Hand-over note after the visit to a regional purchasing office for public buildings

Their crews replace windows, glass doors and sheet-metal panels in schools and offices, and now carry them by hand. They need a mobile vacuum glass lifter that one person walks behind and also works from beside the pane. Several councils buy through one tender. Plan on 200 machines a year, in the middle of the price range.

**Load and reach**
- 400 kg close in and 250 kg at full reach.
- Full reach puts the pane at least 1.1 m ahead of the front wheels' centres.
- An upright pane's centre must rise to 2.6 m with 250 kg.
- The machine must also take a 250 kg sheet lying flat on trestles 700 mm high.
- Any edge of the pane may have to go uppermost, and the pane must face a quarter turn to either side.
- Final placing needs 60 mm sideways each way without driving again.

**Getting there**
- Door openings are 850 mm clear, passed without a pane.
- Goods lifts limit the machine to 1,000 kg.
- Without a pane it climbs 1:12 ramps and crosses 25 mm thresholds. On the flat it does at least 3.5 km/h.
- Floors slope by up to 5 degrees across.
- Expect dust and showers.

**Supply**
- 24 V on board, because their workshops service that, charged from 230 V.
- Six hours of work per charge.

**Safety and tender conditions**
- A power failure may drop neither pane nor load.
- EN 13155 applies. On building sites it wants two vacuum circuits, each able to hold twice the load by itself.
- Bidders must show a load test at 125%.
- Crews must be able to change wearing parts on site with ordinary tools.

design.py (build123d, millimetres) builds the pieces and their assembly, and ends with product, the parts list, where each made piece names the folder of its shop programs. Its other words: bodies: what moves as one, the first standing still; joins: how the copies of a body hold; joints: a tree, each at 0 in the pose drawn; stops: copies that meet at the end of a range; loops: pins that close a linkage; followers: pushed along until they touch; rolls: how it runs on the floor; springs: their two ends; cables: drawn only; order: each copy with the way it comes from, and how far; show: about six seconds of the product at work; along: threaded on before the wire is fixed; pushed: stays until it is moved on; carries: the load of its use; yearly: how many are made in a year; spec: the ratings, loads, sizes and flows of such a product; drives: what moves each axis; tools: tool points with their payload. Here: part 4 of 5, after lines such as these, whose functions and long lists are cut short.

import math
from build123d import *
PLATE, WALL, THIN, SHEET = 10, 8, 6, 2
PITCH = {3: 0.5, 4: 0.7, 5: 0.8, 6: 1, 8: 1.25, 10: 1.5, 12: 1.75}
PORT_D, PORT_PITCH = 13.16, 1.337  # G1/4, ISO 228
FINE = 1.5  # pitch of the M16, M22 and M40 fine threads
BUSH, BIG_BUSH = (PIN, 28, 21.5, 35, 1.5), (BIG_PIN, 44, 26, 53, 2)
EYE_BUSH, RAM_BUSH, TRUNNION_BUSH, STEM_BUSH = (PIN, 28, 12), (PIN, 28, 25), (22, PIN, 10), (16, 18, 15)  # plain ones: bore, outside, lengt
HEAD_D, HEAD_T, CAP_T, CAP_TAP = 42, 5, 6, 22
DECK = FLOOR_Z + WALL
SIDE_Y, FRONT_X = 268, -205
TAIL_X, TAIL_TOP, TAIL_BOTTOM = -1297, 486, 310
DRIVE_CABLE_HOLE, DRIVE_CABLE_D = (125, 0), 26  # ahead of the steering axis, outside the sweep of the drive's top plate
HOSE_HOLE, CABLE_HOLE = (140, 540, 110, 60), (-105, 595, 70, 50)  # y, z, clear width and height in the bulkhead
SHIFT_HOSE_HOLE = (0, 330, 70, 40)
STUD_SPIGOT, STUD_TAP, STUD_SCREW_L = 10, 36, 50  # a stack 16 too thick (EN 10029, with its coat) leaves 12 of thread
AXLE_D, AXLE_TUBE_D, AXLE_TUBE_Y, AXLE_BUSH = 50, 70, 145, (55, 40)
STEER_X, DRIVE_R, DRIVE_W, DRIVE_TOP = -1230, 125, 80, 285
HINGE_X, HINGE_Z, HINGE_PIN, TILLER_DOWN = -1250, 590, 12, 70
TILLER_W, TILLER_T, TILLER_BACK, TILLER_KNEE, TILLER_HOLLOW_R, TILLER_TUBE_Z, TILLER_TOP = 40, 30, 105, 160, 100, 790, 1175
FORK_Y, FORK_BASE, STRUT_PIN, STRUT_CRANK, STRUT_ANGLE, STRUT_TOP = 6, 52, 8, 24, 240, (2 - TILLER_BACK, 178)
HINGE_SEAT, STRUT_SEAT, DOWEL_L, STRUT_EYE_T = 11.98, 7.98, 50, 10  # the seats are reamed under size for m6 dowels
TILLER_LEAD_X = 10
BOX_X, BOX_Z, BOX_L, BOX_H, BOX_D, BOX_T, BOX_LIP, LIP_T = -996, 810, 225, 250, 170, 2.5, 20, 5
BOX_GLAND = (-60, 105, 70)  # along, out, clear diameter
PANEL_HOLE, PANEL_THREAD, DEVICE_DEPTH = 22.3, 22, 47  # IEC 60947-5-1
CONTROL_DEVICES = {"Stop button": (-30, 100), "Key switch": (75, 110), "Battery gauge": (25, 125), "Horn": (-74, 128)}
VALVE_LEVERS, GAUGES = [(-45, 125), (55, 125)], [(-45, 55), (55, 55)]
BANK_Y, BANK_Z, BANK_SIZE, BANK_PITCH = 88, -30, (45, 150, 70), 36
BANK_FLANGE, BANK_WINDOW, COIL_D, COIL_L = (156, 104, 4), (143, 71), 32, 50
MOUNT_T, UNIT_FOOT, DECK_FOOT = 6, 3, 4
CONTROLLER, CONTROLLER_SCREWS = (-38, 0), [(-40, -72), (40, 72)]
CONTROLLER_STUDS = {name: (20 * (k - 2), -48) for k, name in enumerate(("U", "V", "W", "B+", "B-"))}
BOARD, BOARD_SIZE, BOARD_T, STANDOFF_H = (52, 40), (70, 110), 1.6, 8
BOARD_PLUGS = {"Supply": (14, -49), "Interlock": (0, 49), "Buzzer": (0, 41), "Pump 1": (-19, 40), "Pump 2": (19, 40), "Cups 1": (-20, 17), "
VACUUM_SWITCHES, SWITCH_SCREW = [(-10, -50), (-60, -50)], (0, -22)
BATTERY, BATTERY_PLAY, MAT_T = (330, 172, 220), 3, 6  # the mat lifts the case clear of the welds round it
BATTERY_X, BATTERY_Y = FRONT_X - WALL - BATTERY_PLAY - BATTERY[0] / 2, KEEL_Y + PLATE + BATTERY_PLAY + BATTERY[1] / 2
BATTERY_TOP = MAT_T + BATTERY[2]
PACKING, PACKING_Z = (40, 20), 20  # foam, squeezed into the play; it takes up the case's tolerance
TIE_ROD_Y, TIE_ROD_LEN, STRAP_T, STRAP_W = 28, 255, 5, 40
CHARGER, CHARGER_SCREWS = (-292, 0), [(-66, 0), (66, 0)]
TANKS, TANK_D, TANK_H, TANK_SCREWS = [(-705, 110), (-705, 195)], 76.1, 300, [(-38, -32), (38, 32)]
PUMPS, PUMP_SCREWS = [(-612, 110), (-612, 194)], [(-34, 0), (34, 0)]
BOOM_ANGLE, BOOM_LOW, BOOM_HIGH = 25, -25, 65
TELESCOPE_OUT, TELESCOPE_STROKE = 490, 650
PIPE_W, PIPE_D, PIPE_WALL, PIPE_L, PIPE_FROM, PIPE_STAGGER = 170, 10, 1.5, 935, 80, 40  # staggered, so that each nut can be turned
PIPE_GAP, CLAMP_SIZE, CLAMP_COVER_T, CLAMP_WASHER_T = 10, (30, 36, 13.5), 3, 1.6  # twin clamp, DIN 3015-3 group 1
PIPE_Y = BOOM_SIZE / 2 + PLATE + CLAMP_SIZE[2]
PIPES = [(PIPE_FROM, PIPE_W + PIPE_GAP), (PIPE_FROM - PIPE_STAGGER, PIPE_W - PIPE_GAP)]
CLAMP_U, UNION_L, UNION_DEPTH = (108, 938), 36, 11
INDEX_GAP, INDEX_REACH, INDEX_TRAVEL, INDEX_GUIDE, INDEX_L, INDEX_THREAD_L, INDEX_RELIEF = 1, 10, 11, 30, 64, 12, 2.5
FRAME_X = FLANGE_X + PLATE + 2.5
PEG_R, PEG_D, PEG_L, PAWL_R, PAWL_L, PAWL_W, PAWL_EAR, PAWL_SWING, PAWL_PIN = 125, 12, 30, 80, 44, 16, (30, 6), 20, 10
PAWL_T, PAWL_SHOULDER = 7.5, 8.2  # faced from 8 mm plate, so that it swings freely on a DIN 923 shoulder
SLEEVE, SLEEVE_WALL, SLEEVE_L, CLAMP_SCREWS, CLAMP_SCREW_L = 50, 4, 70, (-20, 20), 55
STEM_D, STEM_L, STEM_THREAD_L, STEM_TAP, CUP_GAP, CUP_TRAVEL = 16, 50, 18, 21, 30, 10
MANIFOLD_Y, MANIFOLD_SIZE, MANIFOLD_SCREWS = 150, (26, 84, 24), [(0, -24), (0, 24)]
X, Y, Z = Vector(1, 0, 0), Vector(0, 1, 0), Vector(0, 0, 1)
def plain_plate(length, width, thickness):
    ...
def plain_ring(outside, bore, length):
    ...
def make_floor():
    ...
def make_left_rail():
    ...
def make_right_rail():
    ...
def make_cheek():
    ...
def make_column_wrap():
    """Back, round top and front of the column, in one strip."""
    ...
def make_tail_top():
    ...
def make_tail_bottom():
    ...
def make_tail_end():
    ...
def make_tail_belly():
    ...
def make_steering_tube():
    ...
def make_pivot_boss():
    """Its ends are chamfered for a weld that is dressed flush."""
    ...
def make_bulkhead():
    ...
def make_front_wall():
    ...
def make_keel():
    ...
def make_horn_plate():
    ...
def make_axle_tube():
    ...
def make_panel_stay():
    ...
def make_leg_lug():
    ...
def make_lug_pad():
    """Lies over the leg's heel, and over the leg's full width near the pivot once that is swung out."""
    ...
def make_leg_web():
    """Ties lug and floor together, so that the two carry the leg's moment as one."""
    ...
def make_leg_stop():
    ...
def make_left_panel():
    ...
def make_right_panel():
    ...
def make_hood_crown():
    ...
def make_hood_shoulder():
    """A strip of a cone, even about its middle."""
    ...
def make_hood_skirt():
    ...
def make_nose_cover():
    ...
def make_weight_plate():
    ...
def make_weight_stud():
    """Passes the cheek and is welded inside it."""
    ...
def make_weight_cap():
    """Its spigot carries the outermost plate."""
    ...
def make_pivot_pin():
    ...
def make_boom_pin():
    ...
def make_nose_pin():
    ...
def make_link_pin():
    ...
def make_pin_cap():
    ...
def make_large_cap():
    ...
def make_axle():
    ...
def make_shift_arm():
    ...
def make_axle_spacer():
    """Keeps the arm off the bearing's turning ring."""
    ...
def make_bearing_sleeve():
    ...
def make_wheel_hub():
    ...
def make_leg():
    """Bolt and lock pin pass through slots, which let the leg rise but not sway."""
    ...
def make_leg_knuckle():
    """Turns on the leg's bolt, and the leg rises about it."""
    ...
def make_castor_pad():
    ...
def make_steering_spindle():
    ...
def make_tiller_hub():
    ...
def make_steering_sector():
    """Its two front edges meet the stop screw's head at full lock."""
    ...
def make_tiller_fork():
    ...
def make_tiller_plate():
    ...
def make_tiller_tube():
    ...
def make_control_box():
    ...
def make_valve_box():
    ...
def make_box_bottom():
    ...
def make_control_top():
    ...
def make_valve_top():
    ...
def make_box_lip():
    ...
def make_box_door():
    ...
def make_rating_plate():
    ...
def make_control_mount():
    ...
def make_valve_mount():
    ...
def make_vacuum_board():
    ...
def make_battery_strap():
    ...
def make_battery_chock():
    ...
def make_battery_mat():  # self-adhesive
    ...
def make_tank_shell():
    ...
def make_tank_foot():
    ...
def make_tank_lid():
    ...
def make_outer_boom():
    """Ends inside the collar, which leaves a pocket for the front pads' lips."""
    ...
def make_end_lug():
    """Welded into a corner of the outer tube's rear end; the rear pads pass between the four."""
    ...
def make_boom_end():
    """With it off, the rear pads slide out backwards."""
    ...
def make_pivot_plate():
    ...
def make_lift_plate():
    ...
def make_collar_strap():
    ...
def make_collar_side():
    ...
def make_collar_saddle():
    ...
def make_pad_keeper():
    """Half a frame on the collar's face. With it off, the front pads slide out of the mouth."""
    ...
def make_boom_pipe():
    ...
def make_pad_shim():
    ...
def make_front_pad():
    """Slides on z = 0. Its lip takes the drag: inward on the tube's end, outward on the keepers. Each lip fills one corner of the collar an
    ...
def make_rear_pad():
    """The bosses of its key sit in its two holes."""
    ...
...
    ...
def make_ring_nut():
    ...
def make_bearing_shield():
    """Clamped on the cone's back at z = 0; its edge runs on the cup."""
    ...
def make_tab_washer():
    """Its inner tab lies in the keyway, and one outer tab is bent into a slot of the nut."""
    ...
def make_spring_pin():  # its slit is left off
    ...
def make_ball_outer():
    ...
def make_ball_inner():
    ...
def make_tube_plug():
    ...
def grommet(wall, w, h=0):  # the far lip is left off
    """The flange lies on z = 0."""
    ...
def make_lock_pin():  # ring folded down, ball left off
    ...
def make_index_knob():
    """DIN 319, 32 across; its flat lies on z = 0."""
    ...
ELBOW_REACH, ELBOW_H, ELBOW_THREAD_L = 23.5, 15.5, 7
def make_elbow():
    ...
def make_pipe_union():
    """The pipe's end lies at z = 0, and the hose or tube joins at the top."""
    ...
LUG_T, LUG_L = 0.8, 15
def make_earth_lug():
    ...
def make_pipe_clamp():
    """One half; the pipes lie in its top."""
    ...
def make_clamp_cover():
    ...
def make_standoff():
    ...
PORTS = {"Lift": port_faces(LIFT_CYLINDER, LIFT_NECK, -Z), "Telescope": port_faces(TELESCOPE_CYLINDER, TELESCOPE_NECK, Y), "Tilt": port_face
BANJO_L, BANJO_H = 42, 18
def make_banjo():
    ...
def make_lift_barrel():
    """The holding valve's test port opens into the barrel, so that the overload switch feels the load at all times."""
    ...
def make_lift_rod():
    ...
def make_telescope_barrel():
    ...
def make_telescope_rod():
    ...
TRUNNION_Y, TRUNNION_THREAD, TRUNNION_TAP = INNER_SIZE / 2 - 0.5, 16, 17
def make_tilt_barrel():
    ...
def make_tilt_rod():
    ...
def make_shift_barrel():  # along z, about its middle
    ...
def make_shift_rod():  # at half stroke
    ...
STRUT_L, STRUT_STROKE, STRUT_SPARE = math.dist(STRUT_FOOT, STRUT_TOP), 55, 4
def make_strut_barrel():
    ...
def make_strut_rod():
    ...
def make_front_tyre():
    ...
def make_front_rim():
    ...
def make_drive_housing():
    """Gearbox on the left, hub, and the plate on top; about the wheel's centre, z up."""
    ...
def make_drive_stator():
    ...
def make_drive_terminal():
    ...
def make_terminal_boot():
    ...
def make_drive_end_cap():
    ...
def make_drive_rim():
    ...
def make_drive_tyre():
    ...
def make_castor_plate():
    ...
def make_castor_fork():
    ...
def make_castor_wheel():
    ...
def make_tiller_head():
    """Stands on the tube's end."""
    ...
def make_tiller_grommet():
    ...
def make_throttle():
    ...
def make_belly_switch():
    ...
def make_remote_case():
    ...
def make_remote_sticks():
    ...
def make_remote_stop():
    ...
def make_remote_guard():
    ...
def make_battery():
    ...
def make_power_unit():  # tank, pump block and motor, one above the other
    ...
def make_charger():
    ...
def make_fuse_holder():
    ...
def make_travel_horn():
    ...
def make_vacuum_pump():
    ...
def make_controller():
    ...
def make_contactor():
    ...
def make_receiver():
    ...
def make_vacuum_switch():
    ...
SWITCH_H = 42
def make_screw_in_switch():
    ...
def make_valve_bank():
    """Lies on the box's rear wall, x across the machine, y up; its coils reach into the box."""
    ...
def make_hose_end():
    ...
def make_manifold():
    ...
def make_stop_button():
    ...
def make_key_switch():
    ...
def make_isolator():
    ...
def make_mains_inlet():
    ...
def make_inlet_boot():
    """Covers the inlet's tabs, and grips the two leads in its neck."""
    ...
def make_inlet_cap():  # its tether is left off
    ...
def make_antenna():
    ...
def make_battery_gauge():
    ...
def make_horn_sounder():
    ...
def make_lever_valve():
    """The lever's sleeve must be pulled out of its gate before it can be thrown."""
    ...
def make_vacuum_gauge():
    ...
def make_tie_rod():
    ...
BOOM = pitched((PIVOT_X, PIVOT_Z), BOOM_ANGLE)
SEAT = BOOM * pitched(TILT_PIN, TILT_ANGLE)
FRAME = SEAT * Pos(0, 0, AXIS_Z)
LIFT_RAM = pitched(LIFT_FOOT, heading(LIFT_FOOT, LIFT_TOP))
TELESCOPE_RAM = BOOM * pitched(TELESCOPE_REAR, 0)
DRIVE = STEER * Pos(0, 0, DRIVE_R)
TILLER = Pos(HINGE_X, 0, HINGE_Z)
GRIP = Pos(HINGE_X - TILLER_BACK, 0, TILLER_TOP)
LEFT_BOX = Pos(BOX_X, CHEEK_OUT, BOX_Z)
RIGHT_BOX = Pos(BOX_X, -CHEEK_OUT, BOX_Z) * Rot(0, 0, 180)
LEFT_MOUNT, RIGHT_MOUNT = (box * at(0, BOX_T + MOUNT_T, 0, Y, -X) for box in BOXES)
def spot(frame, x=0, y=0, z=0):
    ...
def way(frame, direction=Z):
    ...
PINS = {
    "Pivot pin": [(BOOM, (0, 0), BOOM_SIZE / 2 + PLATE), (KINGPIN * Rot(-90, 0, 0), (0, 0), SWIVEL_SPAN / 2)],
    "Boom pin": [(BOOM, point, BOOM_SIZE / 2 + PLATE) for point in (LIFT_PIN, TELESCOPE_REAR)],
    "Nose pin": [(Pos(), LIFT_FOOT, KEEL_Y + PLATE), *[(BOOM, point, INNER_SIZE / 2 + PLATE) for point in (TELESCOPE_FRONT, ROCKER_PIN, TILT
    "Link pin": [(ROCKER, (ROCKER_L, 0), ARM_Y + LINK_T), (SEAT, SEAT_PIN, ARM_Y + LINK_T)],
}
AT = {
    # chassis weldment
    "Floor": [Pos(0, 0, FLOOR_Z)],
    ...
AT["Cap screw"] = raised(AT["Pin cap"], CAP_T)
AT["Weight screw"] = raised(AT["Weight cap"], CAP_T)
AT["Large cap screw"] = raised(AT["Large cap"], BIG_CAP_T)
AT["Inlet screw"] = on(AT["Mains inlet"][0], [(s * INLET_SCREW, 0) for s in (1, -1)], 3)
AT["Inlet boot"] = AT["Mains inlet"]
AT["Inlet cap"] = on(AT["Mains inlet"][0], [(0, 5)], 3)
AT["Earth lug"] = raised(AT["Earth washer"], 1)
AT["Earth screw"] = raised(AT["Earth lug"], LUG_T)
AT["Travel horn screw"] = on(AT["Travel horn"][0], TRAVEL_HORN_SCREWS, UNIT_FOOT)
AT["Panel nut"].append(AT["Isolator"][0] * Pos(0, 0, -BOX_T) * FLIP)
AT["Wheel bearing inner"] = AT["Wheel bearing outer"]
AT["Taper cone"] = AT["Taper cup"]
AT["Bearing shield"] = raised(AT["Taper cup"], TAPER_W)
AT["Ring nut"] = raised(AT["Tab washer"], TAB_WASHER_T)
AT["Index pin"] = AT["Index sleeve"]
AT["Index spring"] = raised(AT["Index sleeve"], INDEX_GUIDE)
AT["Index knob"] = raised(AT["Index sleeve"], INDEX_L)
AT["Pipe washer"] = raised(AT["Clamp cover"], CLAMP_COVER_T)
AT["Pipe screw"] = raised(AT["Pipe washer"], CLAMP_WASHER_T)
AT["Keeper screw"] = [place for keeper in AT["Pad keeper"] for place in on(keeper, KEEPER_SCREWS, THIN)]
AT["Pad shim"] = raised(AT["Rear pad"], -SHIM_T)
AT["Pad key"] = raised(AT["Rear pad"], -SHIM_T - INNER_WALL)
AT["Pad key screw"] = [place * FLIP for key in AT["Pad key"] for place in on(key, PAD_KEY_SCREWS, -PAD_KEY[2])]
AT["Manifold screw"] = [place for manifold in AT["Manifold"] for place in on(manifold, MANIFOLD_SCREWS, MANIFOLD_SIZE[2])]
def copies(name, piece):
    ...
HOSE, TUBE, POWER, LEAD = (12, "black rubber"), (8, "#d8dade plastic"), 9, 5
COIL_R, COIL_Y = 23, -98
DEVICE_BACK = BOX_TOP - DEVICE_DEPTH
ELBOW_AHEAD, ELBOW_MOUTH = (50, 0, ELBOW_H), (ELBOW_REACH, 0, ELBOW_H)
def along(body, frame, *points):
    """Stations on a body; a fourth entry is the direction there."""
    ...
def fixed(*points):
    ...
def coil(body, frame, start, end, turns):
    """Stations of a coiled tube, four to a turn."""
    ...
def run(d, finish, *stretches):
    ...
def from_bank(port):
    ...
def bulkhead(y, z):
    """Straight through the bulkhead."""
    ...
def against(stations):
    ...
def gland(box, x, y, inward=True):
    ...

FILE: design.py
def in_right_box(*points):
    return along("chassis", RIGHT_MOUNT, *points)


def in_left_box(*points):
    return along("chassis", LEFT_BOX, *points)


def on_left_mount(*points):
    return along("chassis", LEFT_MOUNT, *points)


def device(name, aside=0):
    """Down from the back of a device in the right box's top."""
    return along("chassis", AT[name][0], (-aside, 0, -DEVICE_DEPTH, -Z))


def plug(name, aside=0, sign=1):
    """Out of a plug on the vacuum board, or into it."""
    x, y = BOARD_PLUGS[name]
    return in_right_box((BOARD[0] + x + aside, BOARD[1] + y, 17, Z * sign))


def stud(name, aside=0, sign=1):
    """Off a stud of the traction controller, or onto it."""
    x, y = CONTROLLER_STUDS[name]
    return in_right_box((CONTROLLER[0] + x, CONTROLLER[1] + y + aside, 60, Z * sign))


def between_boxes(right, left, drop):
    """From the right box's grommet round the back of the column into the left one's."""
    return gland(RIGHT_BOX, *right, False) + fixed((-945, -105, 640 - drop), (-1040, -75, 645 - drop), (-1070, 0, 650 - drop), (-1072, 100, 645 - drop)) + gland(LEFT_BOX, *left)


def on_boom(*points):
    return along("boom", BOOM, *points)


def pipe_end(s, k, end):
    """At the rear (0) or front (1) union of the upper (0) or lower (1) pipe on the side s."""
    (u, w), out = PIPES[k], UNION_L - UNION_DEPTH
    return on_boom((u + PIPE_L + out if end else u - out, s * PIPE_Y, w, X))


def on_inner(*points):
    return along("inner boom", BOOM, *points)


def on_frame(*points):
    return along("frame", FRAME, *points)


def low_hose(port, y):
    start = from_bank(port)
    return start + fixed((-1105, start[0][1].Y, 605), (-1020, (start[0][1].Y + y) / 2, 545)) + bulkhead(y, 527)


def to_port(ram, end):
    """Into the banjo on a cylinder's rear (0) or front (1) port."""
    return along(f"{ram.lower()} barrel", AT["Banjo"][2 * list(PORTS).index(ram) + end], (BANJO_L + 35, 0, BANJO_H / 2 + 3), (BANJO_L, 0, BANJO_H / 2, -X))


def from_banjo(number):
    return along("chassis", AT["Banjo"][number], (BANJO_L, 0, BANJO_H / 2, X))


def to_manifold(s):
    """The tube enters the manifold's end and lies along the frame's plate, so that it has room when the frame is swivelled."""
    x = FRAME_X - MANIFOLD_SIZE[2] / 2
    return on_frame((x - 8, s * MANIFOLD_Y, -s * 85), (x, s * MANIFOLD_Y, -s * MANIFOLD_SIZE[1] / 2, Z * s))


def to_cup(k):
    return along(f"cup {k}", AT["Cup elbow"][k - 1], (85, 0, 8), (*ELBOW_AHEAD, -X), (*ELBOW_MOUTH, -X))


def frame_tubes(s, near, middle, far):
    """From the manifold on the side s to its three cups; for s = -1 the outer two of the top row and the middle one of the bottom row."""
    outlet = lambda z: on_frame((FRAME_X - 12, s * (MANIFOLD_Y + 13), -s * z, Y * s))
    turn = lambda x, y, z: (FRAME_X + x, s * y, -s * z)
    return [
        run(*TUBE, outlet(0), on_frame(turn(18, 230, 0), turn(73, 275, 5)), coil("frame", FRAME, turn(81, 320, 35), turn(81, 455, 120), 3), to_cup(near)),
        run(*TUBE, outlet(-12), on_frame(turn(8, 240, -25), turn(56, 250, -70), turn(61, 170, -108), turn(64, 85, -120)), to_cup(middle)),
        run(*TUBE, outlet(12), on_frame(turn(8, 240, 35), turn(56, 250, 85), turn(60, 170, 125), turn(60, -100, 125), turn(68, -230, 90)),
            coil("frame", FRAME, turn(81, -290, 60), turn(81, -450, 110), 3), to_cup(far)),
    ]


def vacuum_supply(k):
    """Pump, tank, lever valve, gauge and switch of one circuit, and its way up to the boom's pipe."""
    (px, py), (tx, ty), (vx, vy), (gx, gy), (sx, sz) = PUMPS[k], TANKS[k], VALVE_LEVERS[k], GAUGES[k], VACUUM_SWITCHES[k]
    elbow = lambda number, *points: along("chassis", AT["Tank elbow"][2 * k + number], *points)
    stem, w = DEVICE_BACK, PIPES[k][1]
    return [
        run(*TUBE, fixed((px, py + 31, DECK + 60, Z), (px, py + 31, 300), (px - 15, py, 420)), elbow(0, (*ELBOW_AHEAD, -X), (*ELBOW_MOUTH, -X))),
        run(*TUBE, elbow(1, (*ELBOW_MOUTH, X), (52, 0, 20), (95, (ty - 170) / 2, 78)), against(bulkhead(164 + 11 * k, 538)), fixed((-960, 172 + 12 * k, 560), (-1035, 178 + 4 * k, 620)),
            gland(LEFT_BOX, 16 + 8 * k, 22 - 9 * k), in_left_box(((vx - 20) / 2, 135, -20), (vx, vy, stem, Z))),
        run(4, TUBE[1], in_left_box((vx, vy - 10, stem + 10, -Y), (gx, gy + 10, stem + 10, -Y))),
        run(4, TUBE[1], in_left_box((gx, gy, stem, -Z), ((gx - sx) / 2, 70, 10), (-sx, 60, sz + 30), (-sx, BOX_T + MOUNT_T + 36, sz + 5))),
        run(*TUBE, in_left_box((vx + 6, vy + 6, stem, -Z), ((vx - 5) / 2, 148, -30)), gland(LEFT_BOX, 4 - 10 * k, 28, False), fixed((-1075 - 10 * k, 170, 635), (-1095 - 10 * k, 70, 625 + 10 * k),
            (-1118 - 10 * k, -45, 660 + 10 * k), (-1122 - 10 * k, -72, 790), (-1120 - 10 * k, -80, 940)), on_boom((-72 + 10 * k, -84, 10), (-58 + 6 * k, -84, w - 50), (-15 - 8 * k, -PIPE_Y, w - 5)), pipe_end(-1, k, 0)),
        run(3, DARK, on_left_mount((sx + 8, sz + 8, 36, Z)), in_left_box(((vx - sx) / 2, 105, 15), (vx - 6, vy - 4, stem, Z))),
    ]


TERMINAL_X, TERMINAL_Z = [BATTERY_X + s * 135 for s in (1, -1)], DECK + BATTERY_TOP + 8
RED, DARK = "#b01820 rubber", "black rubber"
cables = [
    # oil
    *[run(*HOSE, from_bank(3 - k), fixed((-1150 + 8 * k, 98 + 30 * k, 975)), on_boom((-165 + 22 * k, 96 + 10 * k, 75), (-105 + 20 * k, 90, w - 12), (-25, PIPE_Y, w)), pipe_end(1, k, 0))
      for k, (_, w) in enumerate(PIPES)],
    run(*HOSE, from_bank(1), fixed((-1150, 156, 975)), on_boom((-160, 128, 80), (-80, 122, 200), (70, 122, 235), (210, 112, 185), (285, 88, 100), (290, 62, 55)), to_port("Telescope", 0)),
    run(*HOSE, from_bank(0), fixed((-1150, 188, 975)), on_boom((-150, 150, 70), (-70, 145, 160), (70, 130, 140), (190, 100, 40)),
        along("telescope barrel", TELESCOPE_RAM, (175, 52, -14), (260, 44, -6), (400, 43, 0, X)), to_port("Telescope", 1)),
    run(*HOSE, pipe_end(1, 1, 1), on_boom((1060, 84, 132)), on_inner((1200, 86, 5), (1350, 86, -5), (1440, 86, 110), (1360, 88, 240), (1290, 78, 338), (1292, 30, 368)), to_port("Tilt", 1)),
    run(*HOSE, pipe_end(1, 0, 1), on_boom((1105, 98, 148)), on_inner((1215, 100, 28), (1340, 100, 12), (1445, 100, 115), (1440, 92, 270), (1350, 50, 392), (1240, 10, 378)), to_port("Tilt", 0)),
    run(*HOSE, low_hose(7, 104), fixed((-760, 85, 520), (-665, 62, 490), (-592, 30, 430)), to_port("Lift", 0)),
    run(*HOSE, low_hose(6, 119), fixed((-760, 108, 512), (-660, 90, 470), (-585, 62, 465), (-584, 20, 530)), along("lift barrel", LIFT_RAM, (450, 0, -55)), to_port("Lift", 1)),
    *[run(*HOSE, low_hose(5 - k, 134 + 15 * k), fixed((-700, 134 + 15 * k, 525), (-560, 105 + 15 * k, 490), (-440, 25 + 15 * k, 430), (-310, 16 * k - 8, 350), (FRONT_X, 20 * k - 10, SHIFT_HOSE_HOLE[1], X),
                                                      (-145, 116 * k - 58, 304)), against(from_banjo(6 + k))) for k in (0, 1)],
    *[run(*HOSE, from_banjo(8 + k), fixed((-1110 - 18 * k, 72 - 2 * k, 660 - 10 * k), (-1040, 86 + 12 * k, 604 - 14 * k), (-950, 104 + 16 * k, 562)), bulkhead(108 + 16 * k, 553),
          fixed((-805 + 15 * k, 60, 565), (-795 + 15 * k, -40 - 20 * k, 545), (-765, -115 - 38 * k, 480)), against(from_banjo(10 + k))) for k in (0, 1)],
    # vacuum
    *vacuum_supply(0),
    *vacuum_supply(1),
    run(*TUBE, pipe_end(-1, 0, 1), coil("inner boom", BOOM, (1110, COIL_Y, 170), (1700, COIL_Y, 115), 11), on_frame((50, -100, 20), (150, -112, 70), (205, -140, 112)), to_manifold(-1)),
    run(*TUBE, pipe_end(-1, 1, 1), on_inner((1150, -88, 105), (1300, -92, 70)), coil("inner boom", BOOM, (1370, COIL_Y, 50), (1700, COIL_Y, 35), 7),
        on_frame((40, -92, -105), (130, -50, -140), (170, 40, -150), (205, 125, -128)), to_manifold(1)),
    *frame_tubes(-1, 1, 5, 3),
    *frame_tubes(1, 6, 2, 4),

    # power
    run(POWER, DARK, fixed((TERMINAL_X[0], BATTERY_Y - 10, TERMINAL_Z - 2, -Y), (TERMINAL_X[0], 0, TERMINAL_Z + 25), (TERMINAL_X[0], 10 - BATTERY_Y, TERMINAL_Z - 2, -Y))),
    run(POWER, RED, fixed((TERMINAL_X[1], BATTERY_Y - 10, TERMINAL_Z - 2, -Y), (-505, 50, 350), (-490, 8, 280), (-480, 0, DECK + 40, -Z))),
    run(POWER, RED, fixed((-520, 0, DECK + 40, Z), (-530, -25, 290), (-560, -60, 470), (-680, -72, 585)), against(bulkhead(-84, 602)), fixed((-920, -130, 630)), gland(RIGHT_BOX, -18, 8), in_right_box((82, -75, 116), (84, -20, 117, Y))),
    run(POWER, RED, in_right_box((70, -19, 112), (68, -42, 101), (66, -55, 84))),
    run(POWER, DARK, fixed((TERMINAL_X[1], -BATTERY_Y, TERMINAL_Z, Z), (-535, -115, 470), (-600, -92, 555), (-700, -90, 590)), against(bulkhead(-96, 604)), fixed((-930, -135, 622)), gland(RIGHT_BOX, 10, 22),
        in_right_box((26, -90, 120), (8, -62, 94)), stud("B-", 0, -1)),
    run(POWER, RED, in_right_box((38, -55, 84, Z), (14, -50, 109), (-15, -47, 96)), stud("B+", 0, -1)),
    run(POWER, RED, in_right_box((38, -55, 84), (48, -82, 122)), gland(RIGHT_BOX, -4, 22, False), fixed((-915, -150, 622)), bulkhead(-110, 604), fixed((-760, -130, 590), (-700, -140, 565), (-690, -140, DECK + 400, -Z))),
    run(POWER, DARK, fixed((TERMINAL_X[1], -BATTERY_Y - 10, TERMINAL_Z - 2, -Y), (-540, -190, 400), (-585, -175, 520), (-635, -160, 560), (-655, -160, DECK + 400, -Z))),
    run(LEAD, RED, fixed((-330, 10, DECK + 150, Z), (-360, 5, 305), (-440, 8, 260), (-468, 10, DECK + 40, -Z))),
    run(LEAD, DARK, fixed((-330, -10, DECK + 150, Z), (-345, -10, 375), (-430, -80, 385), (TERMINAL_X[1] + 10, -BATTERY_Y, TERMINAL_Z - 2))),
    run(18, DARK, stud("V"), in_right_box((-20, -43, 121), (33, -77, 123)), gland(RIGHT_BOX, 12, -14, False), fixed((-985, -110, 610), (-1052, -75, 580), (-1100, -20, 545), (STEER_X + DRIVE_CABLE_HOLE[0], 0, TAIL_TOP, -Z),
        (STEER_X + DRIVE_CABLE_HOLE[0], 0, TAIL_BOTTOM, -Z)), along("steering", DRIVE, (150, -15, 110), (200, -45, 50), (195, -120, 30), (120, -155, 60), (35, -113, 76, -X))),
    run(7, DARK, along("chassis", AT["Mains inlet"][0], (0, 1.5, -32, -Z), (0, 1.5, -52, -Z)), fixed((-760, 232, 540), (-640, 228, 500), (-520, 190, 420), (-400, 110, 385), (-305, 48, 350), (CHARGER[0] + 20, 28, DECK + 150, -Z))),
    run(3, "#7fa830 plastic", along("chassis", AT["Mains inlet"][0], (0, 7, -32, -Z), (0, 7, -52, -Z)), along("chassis", AT["Earth lug"][0], (5, 34, 66), (3, 22, 46), (1, 27, 16), (0, LUG_L, 2, -Y))),
    # signals
    run(7, DARK, along("tiller", GRIP, (0, 0, -65, -Z), (TILLER_LEAD_X, 0, TILLER_TUBE_Z - TILLER_TOP, -Z)), along("tiller", TILLER, (18 - TILLER_BACK, 0, 178), (38 - TILLER_BACK, 0, 152), (-28, 0, 85)),
        along("steering", TILLER, (22, 0, 38), (85, -15, -5)),
        fixed((-1115, -70, 555), (-1030, -115, 575), (-965, -165, 630)), gland(RIGHT_BOX, 25, 8), in_right_box((10, -95, 90), (-20, -85, 45), (-30, -64, 35, Y))),
    run(7, DARK, device("Stop button", -5), in_right_box((48, 15, 92), (88, -40, 94), (86, -90, 90)), between_boxes((-24, -8), (-22, 10), 0), in_left_box((-62, 118, -92), (-22, 112, -62), (-8, 85, 10)), on_left_mount((0, 30, 30, -Z))),
    *[run(4, DARK, plug(f"Cups {k + 1}"), in_right_box((40 + 25 * k, 15, 85), (58 + 8 * k, -45, 112)), between_boxes((2 - 8 * k, 4 - 6 * k), (2 - 10 * k, 6), 8 + 6 * k),
          on_left_mount((sx / 2 + 30, -80, 85), (sx, sz - 5, 36, -Z))) for k, (sx, sz) in enumerate(VACUUM_SWITCHES)],
    run(4, DARK, plug("Interlock"), in_right_box((30, -12, 70), (26, -50, 112)), between_boxes((16, 4), (14, -12), 20), in_left_box((-22, 80, -72), (-18, 66, -10)), on_left_mount((15, 20, 30, -Z))),
    run(4, DARK, along("lift barrel", AT["Overload switch"][0], (0, 0, SWITCH_H, Z)), fixed((-778, 4, 285), (-790, 25, 400), (-790, 70, 490), (-805, 138, 556)), against(bulkhead(146, 556)), fixed((-950, 146, 575), (-1030, 146, 630)),
        gland(LEFT_BOX, 4, -22), in_left_box((-32, 70, -85), (-30, 58, -10)), on_left_mount((30, 20, 30, -Z))),
    run(7, DARK, on_left_mount((55, 45, 30, Z)), in_left_box((-68, 72, 42), (-85, 106, BANK_Z + (BANK_PITCH + COIL_D) / 2, -Z))),
    run(3, DARK, device("Antenna"), in_left_box((12, 75, 55)), on_left_mount((-20, 55, 30, -Z))),
    run(4, DARK, in_right_box((44, -70, 72, Z), (50, -92, 98)), gland(RIGHT_BOX, -2, -26, False), fixed((-925, -112, 632)), bulkhead(-98, 584), fixed((-770, -105, 570), (-715, -115, 545), (-700, -125, DECK + 400, -Z))),
    run(LEAD, RED, fixed((-530, 10, DECK + 40, Z), (-548, -12, 290), (-575, -52, 470), (-690, -60, 575)), against(bulkhead(-84, 586)), fixed((-925, -120, 625)), gland(RIGHT_BOX, -14, -20), in_right_box((86, -45, 80), (50, 0, 80), (-40, 25, 105)), against(device("Key switch", -5))),
    run(LEAD, RED, device("Key switch", 5), in_right_box((-50, 20, 80), (30, 2, 62)), plug("Supply", -2, -1)),
    run(LEAD, DARK, stud("B-", 4), in_right_box((20, -32, 80), (56, -10, 55)), plug("Supply", 2, -1)),
    *[run(LEAD, DARK, plug(f"Pump {k + 1}"), in_right_box((34 + 14 * k, 52, 88), (42 + 10 * k, -15, 134), (58 + 10 * k, -80, 140)), gland(RIGHT_BOX, -8 * k, 30, False), fixed((-920 + 6 * k, -150, 606)), bulkhead(-112 - 10 * k, 588),
          fixed((-830, -50, 590 + 8 * k), (-800, 60, 592 + 8 * k), (-700, py, 560), (px + 5, py - 12, 440), (px, py - 12, DECK + 145, -Z))) for k, (px, py) in enumerate(PUMPS)],
    *[run(4, DARK, fixed((px - 10, py + 8, DECK + 145, Z), (px - 20, py + 8, 440), (px - 45, py + 8, 503)), along("chassis", switch, (0, 0, SWITCH_H, -Z))) for (px, py), switch in zip(PUMPS, AT["Tank switch"])],
    run(LEAD, DARK, device("Stop button"), in_right_box((35, 10, 97), (52, -42, 72, -Z))),
    *[run(LEAD, DARK, device(a), along("chassis", RIGHT_BOX, ((CONTROL_DEVICES[a][0] + CONTROL_DEVICES[b][0]) / 2, y, DEVICE_BACK - 33)), against(device(b)))
      for a, b, y in (("Stop button", "Key switch", 95), ("Key switch", "Battery gauge", 125))],
    run(LEAD, DARK, device("Key switch"), in_right_box((-65, 28, 86), (-55, 10, 52, -Z))),
    run(LEAD, DARK, device("Horn"), in_right_box((70, 60, 76)), plug("Buzzer", 0, -1)),
    run(4, DARK, in_right_box((-42, -64, 35, -Y), (-34, -88, 48), (4, -96, 104)), gland(RIGHT_BOX, 20, 18, False), fixed((-932, -166, 600)), bulkhead(-130, 596), fixed((-820, -150, 575), (-815, -190, 510)),
        along("chassis", AT["Travel horn"][0], (14, 26, 14, -Y))),
    run(4, DARK, in_right_box((-50, -64, 35, -Y), (-42, -92, 48), (10, -100, 100)), gland(RIGHT_BOX, 8, 12, False), fixed((-940, -128, 606)), bulkhead(-106, 578),
        fixed((-702, -76, 548), (-580, -70, 470), (-470, -42, 390), (-350, -30, 370), (CHARGER[0] - 20, -30, DECK + 150, -Z))),
]


if __name__ == "__main__":
    assembly = Compound(children=[
        *copies("Floor", make_floor()),  # Floor
        *copies("Left rail", make_left_rail()),  # Left rail
        *copies("Right rail", make_right_rail()),  # Right rail
        *copies("Cheek", make_cheek()),  # Cheek
        *copies("Column wrap", make_column_wrap()),  # Column wrap
        *copies("Tail top", make_tail_top()),  # Tail top
        *copies("Tail bottom", make_tail_bottom()),  # Tail bottom
        *copies("Tail end", make_tail_end()),  # Tail end
        *copies("Tail belly", make_tail_belly()),  # Tail belly
        *copies("Steering tube", make_steering_tube()),  # Steering tube
        *copies("Pivot boss", make_pivot_boss()),  # Pivot boss
        *copies("Bulkhead", make_bulkhead()),  # Bulkhead
        *copies("Front wall", make_front_wall()),  # Front wall
        *copies("Keel", make_keel()),  # Keel
        *copies("Horn plate", make_horn_plate()),  # Horn plate
        *copies("Axle tube", make_axle_tube()),  # Axle tube
        *copies("Panel stay", make_panel_stay()),  # Panel stay
        *copies("Leg lug", make_leg_lug()),  # Leg lug
        *copies("Lug pad", make_lug_pad()),  # Lug pad
        *copies("Leg stop", make_leg_stop()),  # Leg stop
        *copies("Leg web", make_leg_web()),  # Leg web
        *copies("Mains inlet", make_mains_inlet()),  # Mains inlet
        *copies("Inlet boot", make_inlet_boot()),  # Inlet boot
        *copies("Inlet cap", make_inlet_cap()),  # Inlet cap
        *copies("Earth washer", plain_ring(10, 5.3, 1)),  # Earth washer
        *copies("Hose grommet", grommet(WALL, *HOSE_HOLE[2:])),  # Hose grommet
        *copies("Cable grommet", grommet(WALL, *CABLE_HOLE[2:])),  # Cable grommet
        *copies("Front grommet", grommet(WALL, *SHIFT_HOSE_HOLE[2:])),  # Front grommet
        *copies("Tail grommet", grommet(PLATE, DRIVE_CABLE_D)),  # Tail grommet
        *copies("Left panel", make_left_panel()),  # Left panel
        *copies("Right panel", make_right_panel()),  # Right panel
        *copies("Panel screw", button_screw(4, 8)),  # Panel screw
        *copies("Hood crown", make_hood_crown()),  # Hood crown
        *copies("Hood shoulder", make_hood_shoulder()),  # Hood shoulder
        *copies("Hood skirt", make_hood_skirt()),  # Hood skirt
        *copies("Clinch nut", make_clinch_nut()),  # Clinch nut
        *copies("Hood screw", button_screw(5, 8)),  # Hood screw
        *copies("Nose cover", make_nose_cover()),  # Nose cover
        *copies("Cover screw", button_screw(5, 10)),  # Cover screw
        *copies("Weight plate", make_weight_plate()),  # Weight plate
        *copies("Weight stud", make_weight_stud()),  # Weight stud
        *copies("Weight cap", make_weight_cap()),  # Weight cap
        *copies("Weight screw", sunk_screw(8, STUD_SCREW_L)),  # Weight screw
        *copies("Pivot pin", make_pivot_pin()),  # Pivot pin
        *copies("Boom pin", make_boom_pin()),  # Boom pin
        *copies("Nose pin", make_nose_pin()),  # Nose pin
        *copies("Link pin", make_link_pin()),  # Link pin
        *copies("Pin cap", make_pin_cap()),  # Pin cap
        *copies("Spring pin", make_spring_pin()),  # Spring pin
        *copies("Large cap", make_large_cap()),  # Large cap
        *copies("Large bush", flanged_bush(*BIG_BUSH)),  # Large bush
        *copies("Head bush", flanged_bush(*BUSH)),  # Head bush
        *copies("Link bush", plain_bush(*EYE_BUSH)),  # Link bush
        *copies("Eye bush", plain_bush(*RAM_BUSH)),  # Eye bush
        *copies("Trunnion bush", plain_bush(*TRUNNION_BUSH)),  # Trunnion bush
        *copies("Axle bush", plain_bush(AXLE_D + 0.08, *AXLE_BUSH)),  # Axle bush
        *copies("Axle", make_axle()),  # Axle
        *copies("Shift arm", make_shift_arm()),  # Shift arm
        *copies("Axle spacer", make_axle_spacer()),  # Axle spacer
        *copies("Bearing sleeve", make_bearing_sleeve()),  # Bearing sleeve
        *copies("Shift barrel", make_shift_barrel()),  # Shift barrel
        *copies("Shift rod", make_shift_rod()),  # Shift rod
        *copies("Shift screw", button_screw(8, 16)),  # Shift screw
        *copies("Rod screw", sunk_screw(8, 25)),  # Rod screw
        *copies("Wheel hub", make_wheel_hub()),  # Wheel hub
        *copies("Wheel bearing outer", make_ball_outer()),  # Wheel bearing outer
        *copies("Front rim", make_front_rim()),  # Front rim
        *copies("Front tyre", make_front_tyre()),  # Front tyre
        *copies("Wheel bolt", hex_bolt(10, 20)),  # Wheel bolt
        *copies("Leg", make_leg()),  # Leg
        *copies("Leg knuckle", make_leg_knuckle()),  # Leg knuckle
        *copies("Leg plug", make_tube_plug()),  # Leg plug
        *copies("Leg bolt", hex_bolt(12, 90)),  # Leg bolt
        *copies("Leg nut", nut(12, 18, 14.4)),  # Leg nut
        *copies("Lock pin", make_lock_pin()),  # Lock pin
        *copies("Castor pad", make_castor_pad()),  # Castor pad
        *copies("Castor plate", make_castor_plate()),  # Castor plate
        *copies("Castor fork", make_castor_fork()),  # Castor fork
        *copies("Castor wheel", make_castor_wheel()),  # Castor wheel
        *copies("Castor screw", button_screw(6, 10)),  # Castor screw
        *copies("Drive housing", make_drive_housing()),  # Drive housing
        *copies("Drive motor", make_drive_stator()),  # Drive motor
        *copies("Terminal boot", make_terminal_boot()),  # Terminal boot
        *copies("Drive terminal", make_drive_terminal()),  # Drive terminal
        *copies("Drive end cap", make_drive_end_cap()),  # Drive end cap
        *copies("Drive rim", make_drive_rim()),  # Drive rim
        *copies("Drive tyre", make_drive_tyre()),  # Drive tyre
        *copies("Steering spindle", make_steering_spindle()),  # Steering spindle
        *copies("Drive screw", cap_screw(8, 25)),  # Drive screw
        *copies("Taper cup", make_taper_cup()),  # Taper cup
        *copies("Bearing shield", make_bearing_shield()),  # Bearing shield
        *copies("Tab washer", make_tab_washer()),  # Tab washer
        *copies("Ring nut", make_ring_nut()),  # Ring nut
        *copies("Stop screw", cap_screw(10, 16)),  # Stop screw
        *copies("Tiller hub", make_tiller_hub()),  # Tiller hub
        *copies("Steering sector", make_steering_sector()),  # Steering sector
        *copies("Cross pin", dowel(10, 60, over=0.08)),  # Cross pin
        *copies("Tiller fork", make_tiller_fork()),  # Tiller fork
        *copies("Tiller plate", make_tiller_plate()),  # Tiller plate
        *copies("Tiller tube", make_tiller_tube()),  # Tiller tube
        *copies("Hinge pin", dowel(HINGE_PIN, DOWEL_L)),  # Hinge pin
        *copies("Strut pin", dowel(STRUT_PIN, DOWEL_L)),  # Strut pin
        *copies("Strut spacer", plain_ring(14, STRUT_PIN + 0.2, 9.5)),  # Strut spacer
        *copies("Tiller grommet", make_tiller_grommet()),  # Tiller grommet
        *copies("Strut barrel", make_strut_barrel()),  # Strut barrel
        *copies("Strut rod", make_strut_rod()),  # Strut rod
        *copies("Tiller head", make_tiller_head()),  # Tiller head
        *copies("Throttle", make_throttle()),  # Throttle
        *copies("Belly switch", make_belly_switch()),  # Belly switch
        *copies("Head screw", button_screw(6, 12)),  # Head screw
        *copies("Remote case", make_remote_case()),  # Remote case
        *copies("Remote sticks", make_remote_sticks()),  # Remote sticks
        *copies("Remote stop", make_remote_stop()),  # Remote stop
        *copies("Remote guard", make_remote_guard()),  # Remote guard
        *copies("Valve box", make_valve_box()),  # Valve box
        *copies("Control box", make_control_box()),  # Control box
        *copies("Box bottom", make_box_bottom()),  # Box bottom
        *copies("Valve top", make_valve_top()),  # Valve top
        *copies("Control top", make_control_top()),  # Control top
        *copies("Box lip", make_box_lip()),  # Box lip
        *copies("Box grommet", grommet(BOX_T, BOX_GLAND[2])),  # Box grommet
        *copies("Box door", make_box_door()),  # Box door
        *copies("Rating plate", make_rating_plate()),  # Rating plate
        *copies("Door screw", button_screw(5, 8)),  # Door screw
        *copies("Valve mount", make_valve_mount()),  # Valve mount
        *copies("Control mount", make_control_mount()),  # Control mount
        *copies("Box bolt", button_screw(8, 20)),  # Box bolt
        *copies("Traction controller", make_controller()),  # Traction controller
        *copies("Contactor", make_contactor()),  # Contactor
        *copies("Radio receiver", make_receiver()),  # Radio receiver
        *copies("Vacuum switch", make_vacuum_switch()),  # Vacuum switch
        *copies("Unit screw", button_screw(5, 8)),  # Unit screw
        *copies("Standoff", make_standoff()),  # Standoff
        *copies("Vacuum board", make_vacuum_board()),  # Vacuum board
        *copies("Board screw", cap_screw(3, 6)),  # Board screw
        *copies("Stop button", make_stop_button()),  # Stop button
        *copies("Key switch", make_key_switch()),  # Key switch
        *copies("Battery gauge", make_battery_gauge()),  # Battery gauge
        *copies("Horn", make_horn_sounder()),  # Horn
        *copies("Isolator", make_isolator()),  # Isolator
        *copies("Lever valve", make_lever_valve()),  # Lever valve
        *copies("Vacuum gauge", make_vacuum_gauge()),  # Vacuum gauge
        *copies("Antenna", make_antenna()),  # Antenna
        *copies("Panel nut", nut(PANEL_THREAD, 27, 6)),  # Panel nut
        *copies("Valve bank", make_valve_bank()),  # Valve bank
        *copies("Bank screw", cap_screw(6, 16)),  # Bank screw
        *copies("Bank nut", nut(6, 10, 7)),  # Bank nut
        *copies("Hose end", make_hose_end()),  # Hose end
        *copies("Battery", make_battery()),  # Battery
        *copies("Battery mat", make_battery_mat()),  # Battery mat
        *copies("Battery packing", plain_plate(*PACKING, BATTERY_PLAY)),  # Battery packing
        *copies("Battery chock", make_battery_chock()),  # Battery chock
        *copies("Battery strap", make_battery_strap()),  # Battery strap
        *copies("Tie rod", make_tie_rod()),  # Tie rod
        *copies("Tie nut", nut(8, 13, 9.2)),  # Tie nut
        *copies("Power unit", make_power_unit()),  # Power unit
        *copies("Power unit screw", button_screw(8, 12)),  # Power unit screw
        *copies("Charger", make_charger()),  # Charger
        *copies("Fuse holder", make_fuse_holder()),  # Fuse holder
        *copies("Vacuum pump", make_vacuum_pump()),  # Vacuum pump
        *copies("Deck screw", button_screw(6, 12)),  # Deck screw
        *copies("Tank foot", make_tank_foot()),  # Tank foot
        *copies("Tank shell", make_tank_shell()),  # Tank shell
        *copies("Tank lid", make_tank_lid()),  # Tank lid
        *copies("Tank elbow", make_elbow()),  # Tank elbow
        *copies("Tank switch", make_screw_in_switch()),  # Tank switch
        *copies("Lift barrel", make_lift_barrel()),  # Lift barrel
        *copies("Lift rod", make_lift_rod()),  # Lift rod
        *copies("Overload switch", make_screw_in_switch()),  # Overload switch
        *copies("Outer boom", make_outer_boom()),  # Outer boom
        *copies("End lug", make_end_lug()),  # End lug
        *copies("Boom end", make_boom_end()),  # Boom end
        *copies("End screw", button_screw(5, 10)),  # End screw
        *copies("Pivot plate", make_pivot_plate()),  # Pivot plate
        *copies("Lift plate", make_lift_plate()),  # Lift plate
        *copies("Collar strap", make_collar_strap()),  # Collar strap
        *copies("Collar side", make_collar_side()),  # Collar side
        *copies("Collar saddle", make_collar_saddle()),  # Collar saddle
        *copies("Pad keeper", make_pad_keeper()),  # Pad keeper
        *copies("Keeper screw", button_screw(5, 16)),  # Keeper screw
        *copies("Pipe clamp", make_pipe_clamp()),  # Pipe clamp
        *copies("Clamp cover", make_clamp_cover()),  # Clamp cover
        *copies("Pipe washer", plain_ring(12, 6.4, CLAMP_WASHER_T)),  # Pipe washer
        *copies("Boom pipe", make_boom_pipe()),  # Boom pipe
        *copies("Pipe union", make_pipe_union()),  # Pipe union
        *copies("Tube union", make_pipe_union()),  # Tube union
        *copies("Front pad", make_front_pad()),  # Front pad
        *copies("Inner boom", make_inner_boom()),  # Inner boom
        *copies("Rear pad", make_rear_pad()),  # Rear pad
        *copies("Pad key", make_pad_key()),  # Pad key
        *copies("Pad key screw", button_screw(5, 10)),  # Pad key screw
        *copies("Nose end", make_nose_end()),  # Nose end
        *copies("Nose plate", make_nose_plate()),  # Nose plate
        *copies("Telescope barrel", make_telescope_barrel()),  # Telescope barrel
        *copies("Telescope rod", make_telescope_rod()),  # Telescope rod
        *copies("Banjo", make_banjo()),  # Banjo
        *copies("Tilt barrel", make_tilt_barrel()),  # Tilt barrel
        *copies("Tilt rod", make_tilt_rod()),  # Tilt rod
        *copies("Trunnion", shoulder_screw(HEAD_D, 7, TRUNNION_BUSH[0], PLATE + 1, TRUNNION_THREAD, TRUNNION_TAP - 1)),  # Trunnion
        *copies("Head boss", make_head_boss()),  # Head boss
        *copies("Rocker arm", make_rocker_arm()),  # Rocker arm
        *copies("Curved link", make_curved_link()),  # Curved link
        *copies("Link tie", make_link_tie()),  # Link tie
        *copies("Seat cheek", make_seat_cheek()),  # Seat cheek
        *copies("Seat face", make_seat_face()),  # Seat face
        *copies("Upper swivel plate", make_upper_swivel_plate()),  # Upper swivel plate
        *copies("Lower swivel plate", make_lower_swivel_plate()),  # Lower swivel plate
        *copies("Index disc", make_index_disc()),  # Index disc
        *copies("Swivel flange", make_swivel_flange()),  # Swivel flange
        *copies("Rotation spindle", make_rotation_spindle()),  # Rotation spindle
        *copies("Stop pawl", make_stop_pawl()),  # Stop pawl
        *copies("Pawl screw", shoulder_screw(16, 3.8, PAWL_PIN, PAWL_SHOULDER, 8, 11)),  # Pawl screw
        *copies("Index sleeve", make_index_sleeve()),  # Index sleeve
        *copies("Frame hub", make_frame_hub()),  # Frame hub
        *copies("Hub screw", cap_screw(8, 20)),  # Hub screw
        *copies("Frame plate", make_frame_plate()),  # Frame plate
        *copies("Stop peg", make_stop_peg()),  # Stop peg
        *copies("Frame rail", make_frame_rail()),  # Frame rail
        *copies("Frame rung", make_frame_rung()),  # Frame rung
        *copies("Rail end", make_rail_end()),  # Rail end
        *copies("Frame sleeve", make_frame_sleeve()),  # Frame sleeve
        *copies("Clamp pad", make_clamp_pad()),  # Clamp pad
        *copies("Clamp screw", hex_bolt(8, CLAMP_SCREW_L)),  # Clamp screw
        *copies("Cross bar", make_cross_bar()),  # Cross bar
        *copies("Middle arm", make_middle_arm()),  # Middle arm
        *copies("Arm gusset", make_arm_gusset()),  # Arm gusset
        *copies("Bar plug", make_tube_plug()),  # Bar plug
        *copies("Stem guide", make_stem_guide()),  # Stem guide
        *copies("Stem bush", plain_bush(*STEM_BUSH)),  # Stem bush
        *copies("Cup disc", make_cup_disc()),  # Cup disc
        *copies("Cup seal", make_cup_seal()),  # Cup seal
        *copies("Cup spring", make_cup_spring()),  # Cup spring
        *copies("Cup stem", shoulder_screw(24, 11, STEM_D, STEM_L, 12, STEM_THREAD_L)),  # Cup stem
        *copies("Cup elbow", make_elbow()),  # Cup elbow
        *copies("Manifold", make_manifold()),  # Manifold
        *copies("Cap screw", sunk_screw(8, 25)),  # Cap screw
        *copies("Large cap screw", sunk_screw(12, 30)),  # Large cap screw
        *copies("Inlet screw", sunk_screw(3, 10)),  # Inlet screw
        *copies("Earth lug", make_earth_lug()),  # Earth lug
        *copies("Earth screw", button_screw(5, 8)),  # Earth screw
        *copies("Travel horn", make_travel_horn()),  # Travel horn
        *copies("Travel horn screw", button_screw(5, 10)),  # Travel horn screw
        *copies("Wheel bearing inner", make_ball_inner()),  # Wheel bearing inner
        *copies("Taper cone", make_taper_cone()),  # Taper cone
        *copies("Index pin", make_index_pin()),  # Index pin
        *copies("Index spring", make_index_spring()),  # Index spring
        *copies("Index knob", make_index_knob()),  # Index knob
        *copies("Pipe screw", hex_bolt(6, 40)),  # Pipe screw
        *copies("Pad shim", make_pad_shim()),  # Pad shim
        *copies("Manifold screw", button_screw(5, 30)),  # Manifold screw
    ])


# ---------------------------------------------------------------- product
def some(name, *numbers):
    """Names of copies; all of them if no number is given."""
    return [f"{name}-{k}" for k in numbers or range(1, len(AT[name]) + 1)]


def every(*names):
    return [copy for name in names for copy in some(name)]


def half(name, k):
    """The first (0) or the second (1) half of a piece's copies."""
    count = len(AT[name]) // 2
    return some(name)[k * count:(k + 1) * count]


def place_of(copy):
    name, _, number = copy.rpartition("-")
    return AT[name][int(number) - 1]


def made(material, finish, *names, **more):
    return {name: {"folder": name.lower().replace(" ", "_"), "material": material, "finish": finish, **more} for name in names}


def standard(text, *names):
    return {name: {"bought": text, "finish": "zinc steel"} for name in names}


def locked(text, *names):
    return standard(f"{text} with locking patch", *names)


def unit(text, name, finish, grams, material="steel", **more):
    return {name: {"bought": text, "finish": finish, "grams": grams, "material": material, **more}}


def thread(d, place, length, male=False, pitch=None):
    """A thread that goes in from the place, against its z."""
    return {"male": male, "d": d, "pitch": pitch or PITCH[d], "from": spot(place), "to": spot(place, z=-length)}


def joined(how, first, *others):
    return [[first, other, how] for other in others]


def paired(how, firsts, seconds):
    return [[a, b, how] for a, b in zip(firsts, seconds)]


def put(names, direction, travel):
    return [{"put": [names] if isinstance(names, str) else names, "from": list(direction), "travel": travel}]


def each(names, direction, travel):
    return [step for name in names for step in put(name, direction, travel)]


def fit(names, travel, sign=1):
    """Copies that go in along their own z; those that come the same way share a step."""
    ways = {}
    for name in names:
        ways.setdefault(tuple(way(place_of(name), Z * sign)), []).append(name)
    return [step for direction, same in ways.items() for step in put(same, direction, travel)]


def led(names, *path):
    return [{"put": [names] if isinstance(names, str) else names, "path": [list(move) for move in path]}]


def group(name, first, *steps):
    return [{"group": name, "steps": [{"put": [first] if isinstance(first, str) else first}, *[step for part in steps for step in part]]}]


def key_of(pin_copy):
    return f"Spring pin-{every(*PINS).index(pin_copy) + 1}"


def pinned(pin_copy, cap_copy):
    screw = cap_copy.replace("Pin cap", "Cap screw").replace("Large cap", "Large cap screw")
    return fit([pin_copy], 150) + fit([key_of(pin_copy)], 20) + fit([cap_copy], 20) + fit([screw], 35)


def hinge(name, on_body, moves, frame, axis, limits=None, **more):
    return {"name": name, "type": "hinge", "on": on_body, "moves": moves, "at": spot(frame), "axis": way(frame, axis), **({"range": limits} if limits else {}), **more}


def slide(name, on_body, moves, frame, axis, limits, **more):
    return {**hinge(name, on_body, moves, frame, axis, limits, **more), "type": "slide"}


def stop(joint, value, a, b):
    return {"joint": joint, "at": value, "between": [a, b]}


def loop(a, b, frame, point):
    return {"between": [a, b], "at": spot(frame, point[0], 0, point[1]), "axis": [0, 1, 0]}


S355, S235, WHITE, BLACK, ZINC = "structural steel S355", "mild steel S235", "#dcdee2 paint", "#1c1d21 paint", "zinc steel"
SIDES = list(enumerate(("left", "right")))
ALONG, ABOVE, AHEAD, UPRIGHT = (Vector(way(frame, axis)) for frame in (BOOM, SEAT) for axis in (X, Z))
DRIVE_UNIT = "horizontal drive wheel unit 250 x 80, 24 V 1.2 kW brushless motor, gearbox 30:1, spring brake, Hall sensors"
TILLER_HEAD = "tiller head 24 V with butterfly throttle, belly switch, tilt switch and horn button"
RADIO = "radio remote control transmitter, two joysticks, stop button"
CASTOR = "swivel castor, top plate 78 x 78, 90 x 32 polyurethane, 200 kg"
WHEEL = "solid rubber wheel 330 x 90 on a steel rim, 6 holes, 900 kg"
STRUT_NAME = "gas spring with eyes 10/22, stroke 55, 1200 N"
TAPER = "taper roller bearing 32008, 40 x 68 x 19"
BALL = "sealed ball bearing 6207-2RS, 35 x 72 x 17"
HOLDING_BAR = 120  # a third over the overload switch; set higher, its pilot pressure would trip the switch while a full load is lowered
RAMS = {
    "Lift": (f"hydraulic cylinder 63/32 x 515, 180 bar, eye ends, holding valve (pilot ratio 4:1, set to {HOLDING_BAR} bar) with test port and emergency lowering screw", 9200, 5600),
    "Telescope": ("hydraulic cylinder 50/30 x 650, eye ends, double holding valve, 180 bar", 7000, 5200),
    "Tilt": ("hydraulic cylinder 60/30 x 295, trunnion mount, double holding valve, 180 bar", 5600, 3000),
    "Shift": ("hydraulic cylinder 32/20 x 150, through rod, flange mount, 180 bar", 2600, 1200),
}
STEM_THREAD = [thread(PANEL_THREAD, Pos(), 16, True, FINE)]
SWITCH_THREAD = [thread(PORT_D, Pos(), ELBOW_THREAD_L, True, PORT_PITCH)]
OVERLOAD_BAR = 88  # passes the load chart at every boom angle, and opens before the machine tips
LIFT_RANGE = [BOOM_LOW - BOOM_ANGLE, BOOM_HIGH - BOOM_ANGLE]
TELESCOPE_RANGE = [-TELESCOPE_OUT, TELESCOPE_STROKE - TELESCOPE_OUT]
STRUT_RANGE = [STRUT_SPARE - STRUT_STROKE, STRUT_SPARE]
LOCKS = [(1, "swivel lock", "seat"), (2, "rotation lock", "swivel")]

pieces = {
    **made(S355, WHITE, "Left rail", "Right rail", "Battery chock", "Link tie", "Tail top", "Tail bottom", "Tail end", "Tail belly", "Steering tube", "Pivot boss", "Bulkhead", "Front wall", "Keel",
           "Horn plate", "Axle tube", "Panel stay", "Cheek", "Weight stud", "Leg lug", "Lug pad", "Leg stop", "Leg web", "Leg", "Castor pad", "Column wrap", "Outer boom", "End lug", "Boom end", "Pivot plate", "Lift plate", "Collar strap",
           "Collar side", "Collar saddle", "Pad keeper", "Head boss", "Rocker arm", "Curved link", "Seat cheek", "Seat face", "Upper swivel plate", "Lower swivel plate", "Index disc", "Swivel flange",
           "Rotation spindle", "Frame plate", "Frame rail", "Frame rung", "Rail end", "Frame sleeve", "Clamp pad", "Cross bar", "Middle arm", "Arm gusset", "Index sleeve", "Stop peg", "Stem guide"),
    **made(S355, WHITE, "Floor", threads=[thread(8, Pos(BATTERY_X, s * TIE_ROD_Y, WALL), WALL) for s in (1, -1)]),
    **made(S355, BLACK, "Inner boom", "Nose end", "Nose plate", "Tiller hub", "Steering sector", "Tiller fork", "Tiller plate", "Tiller tube", "Shift arm"),
    **made(S235, WHITE, "Left panel", "Right panel"),
    **made(S235, BLACK, "Hood crown", "Hood shoulder", "Hood skirt", "Box lip", "Nose cover", "Weight plate", "Valve box", "Control box", "Box bottom", "Valve top", "Control top", "Box door", "Tank foot", "Tank shell", "Tank lid"),
    **made(S235, ZINC, "Valve mount", "Control mount", "Battery strap", "Boom pipe", "Axle spacer"),
    **made(S355, ZINC, "Bearing sleeve", "Stop pawl"),
    **made("stainless steel 304", "stainless steel", "Pad shim"),
    **made("steel C45", ZINC, "Pin cap", "Large cap", "Weight cap", "Leg knuckle", "Steering spindle", "Frame hub"),
    **made("steel C45", BLACK, "Wheel hub"),
    **made("alloy steel 42CrMo4", ZINC, *PINS),
    **made("alloy steel 42CrMo4", ZINC, "Index pin", threads=[thread(8, Pos(0, 0, INDEX_L + INDEX_THREAD_L), INDEX_THREAD_L - INDEX_RELIEF, True)]),
    **made("hardened shaft steel", "chrome", "Axle"),
    **made("acetal (POM)", "white plastic", "Front pad", "Rear pad", "Pad key"),
    **made("aluminium 6061-T6", "#50535c anodised aluminium", "Cup disc"),
    **made("aluminium 5052-H32", "aluminium", "Rating plate"),
    **made("rubber NBR", "black rubber", "Battery mat"),
    **made("silicone", "#e6e6e4 plastic", "Cup seal"),
    **made("spring steel", "#a0203c paint", "Cup spring"),
    **made("stainless steel 304", "stainless steel", "Index spring"),
    **made("FR4", "green", "Vacuum board"),
    **standard("ISO7380 M4x8", "Panel screw"),
    **standard("ISO7380 M5x8", "Unit screw", "Hood screw", "Door screw"),
    **standard("ISO7380 M5x10", "Cover screw"),
    **standard("ISO7380 M6x12", "Deck screw"),
    **standard("ISO7380 M8x12", "Power unit screw"),
    **standard("ISO10642 M3x10", "Inlet screw"),
    **standard("ISO4762 M3x6", "Board screw"),
    **standard("ISO4762 M6x16", "Bank screw"),
    **standard("ISO4017 M12x90", "Leg bolt"),
    **locked("ISO7380 M5x8", "Earth screw"),
    **locked("ISO7380 M5x10", "Travel horn screw", "End screw", "Pad key screw"),
    **locked("ISO7380 M5x16", "Keeper screw"),
    **locked("ISO7380 M5x30", "Manifold screw"),
    **locked("ISO7380 M6x10", "Castor screw"),
    **locked("ISO7380 M6x12", "Head screw"),
    **locked("ISO4017 M6x40", "Pipe screw"),
    **locked("ISO7380 M8x16", "Shift screw"),
    **locked("ISO7380 M8x20", "Box bolt"),
    **locked("ISO10642 M8x25", "Cap screw", "Rod screw"),
    **locked(f"ISO10642 M8x{STUD_SCREW_L}", "Weight screw"),
    **locked("ISO10642 M12x30", "Large cap screw"),
    **locked("ISO4762 M8x20", "Hub screw"),
    **locked("ISO4762 M8x25", "Drive screw"),
    **locked("ISO4762 M10x16", "Stop screw"),
    **locked(f"ISO4017 M8x{CLAMP_SCREW_L}", "Clamp screw"),
    **locked("ISO4017 M10x20", "Wheel bolt"),
    **standard("ISO7040 M6", "Bank nut"),
    **standard("ISO7040 M8", "Tie nut"),
    **standard("ISO7040 M12", "Leg nut"),
    **standard("CLINCH M5", "Clinch nut"),
    **standard("ISO7089 M6", "Pipe washer"),
    **unit("serrated lock washer DIN 6798 A 5.3", "Earth washer", ZINC, 0.3),
    **unit("crimped ring lug M5 for 1.5 mm2", "Earth lug", "tin", 1, "copper"),
    **unit("rubber grommet strip, closed to 116 x 66", "Hose grommet", "black rubber", 14, "rubber NBR"),
    **unit("rubber grommet strip, closed to 76 x 56", "Cable grommet", "black rubber", 10, "rubber NBR"),
    **unit("rubber grommet strip, closed to 76 x 46", "Front grommet", "black rubber", 9, "rubber NBR"),
    **unit("rubber grommet for a 32 mm hole, bore 26", "Tail grommet", "black rubber", 5, "rubber NBR"),
    **unit("rubber grommet for a 76 mm hole, bore 70", "Box grommet", "black rubber", 8, "rubber NBR"),
    **standard(f"ROD M8x{TIE_ROD_LEN}", "Tie rod"),
    **unit("rubber end grommet for 40 x 30 tube, bore 7", "Tiller grommet", "black rubber", 10, "rubber NBR"),
    **unit("grooved pin 10 x 60, steel, ISO 8740", "Cross pin", ZINC, 37),
    **unit(f"hardened dowel pin 12 m6 x {DOWEL_L}, steel, ISO 8734", "Hinge pin", "ground steel", 44),
    **unit(f"hardened dowel pin 8 m6 x {DOWEL_L}, steel, ISO 8734", "Strut pin", "ground steel", 20),
    **unit("slotted spring pin ISO 8752 4 x 14, heavy duty", "Spring pin", "blackened steel", 0.9, "spring steel"),
    **unit("spacer sleeve 8.2 x 14 x 9.5", "Strut spacer", "black plastic", 1, "PA6"),
    **unit("wrapped composite bush 25 x 28 x 12", "Link bush", "bronze", 11),
    **unit("wrapped composite bush 25 x 28 x 25", "Eye bush", "bronze", 23),
    **unit("wrapped composite bush 16 x 18 x 15, PTFE lined", "Stem bush", "bronze", 6),
    **unit("wrapped composite bush 22 x 25 x 10", "Trunnion bush", "bronze", 8),
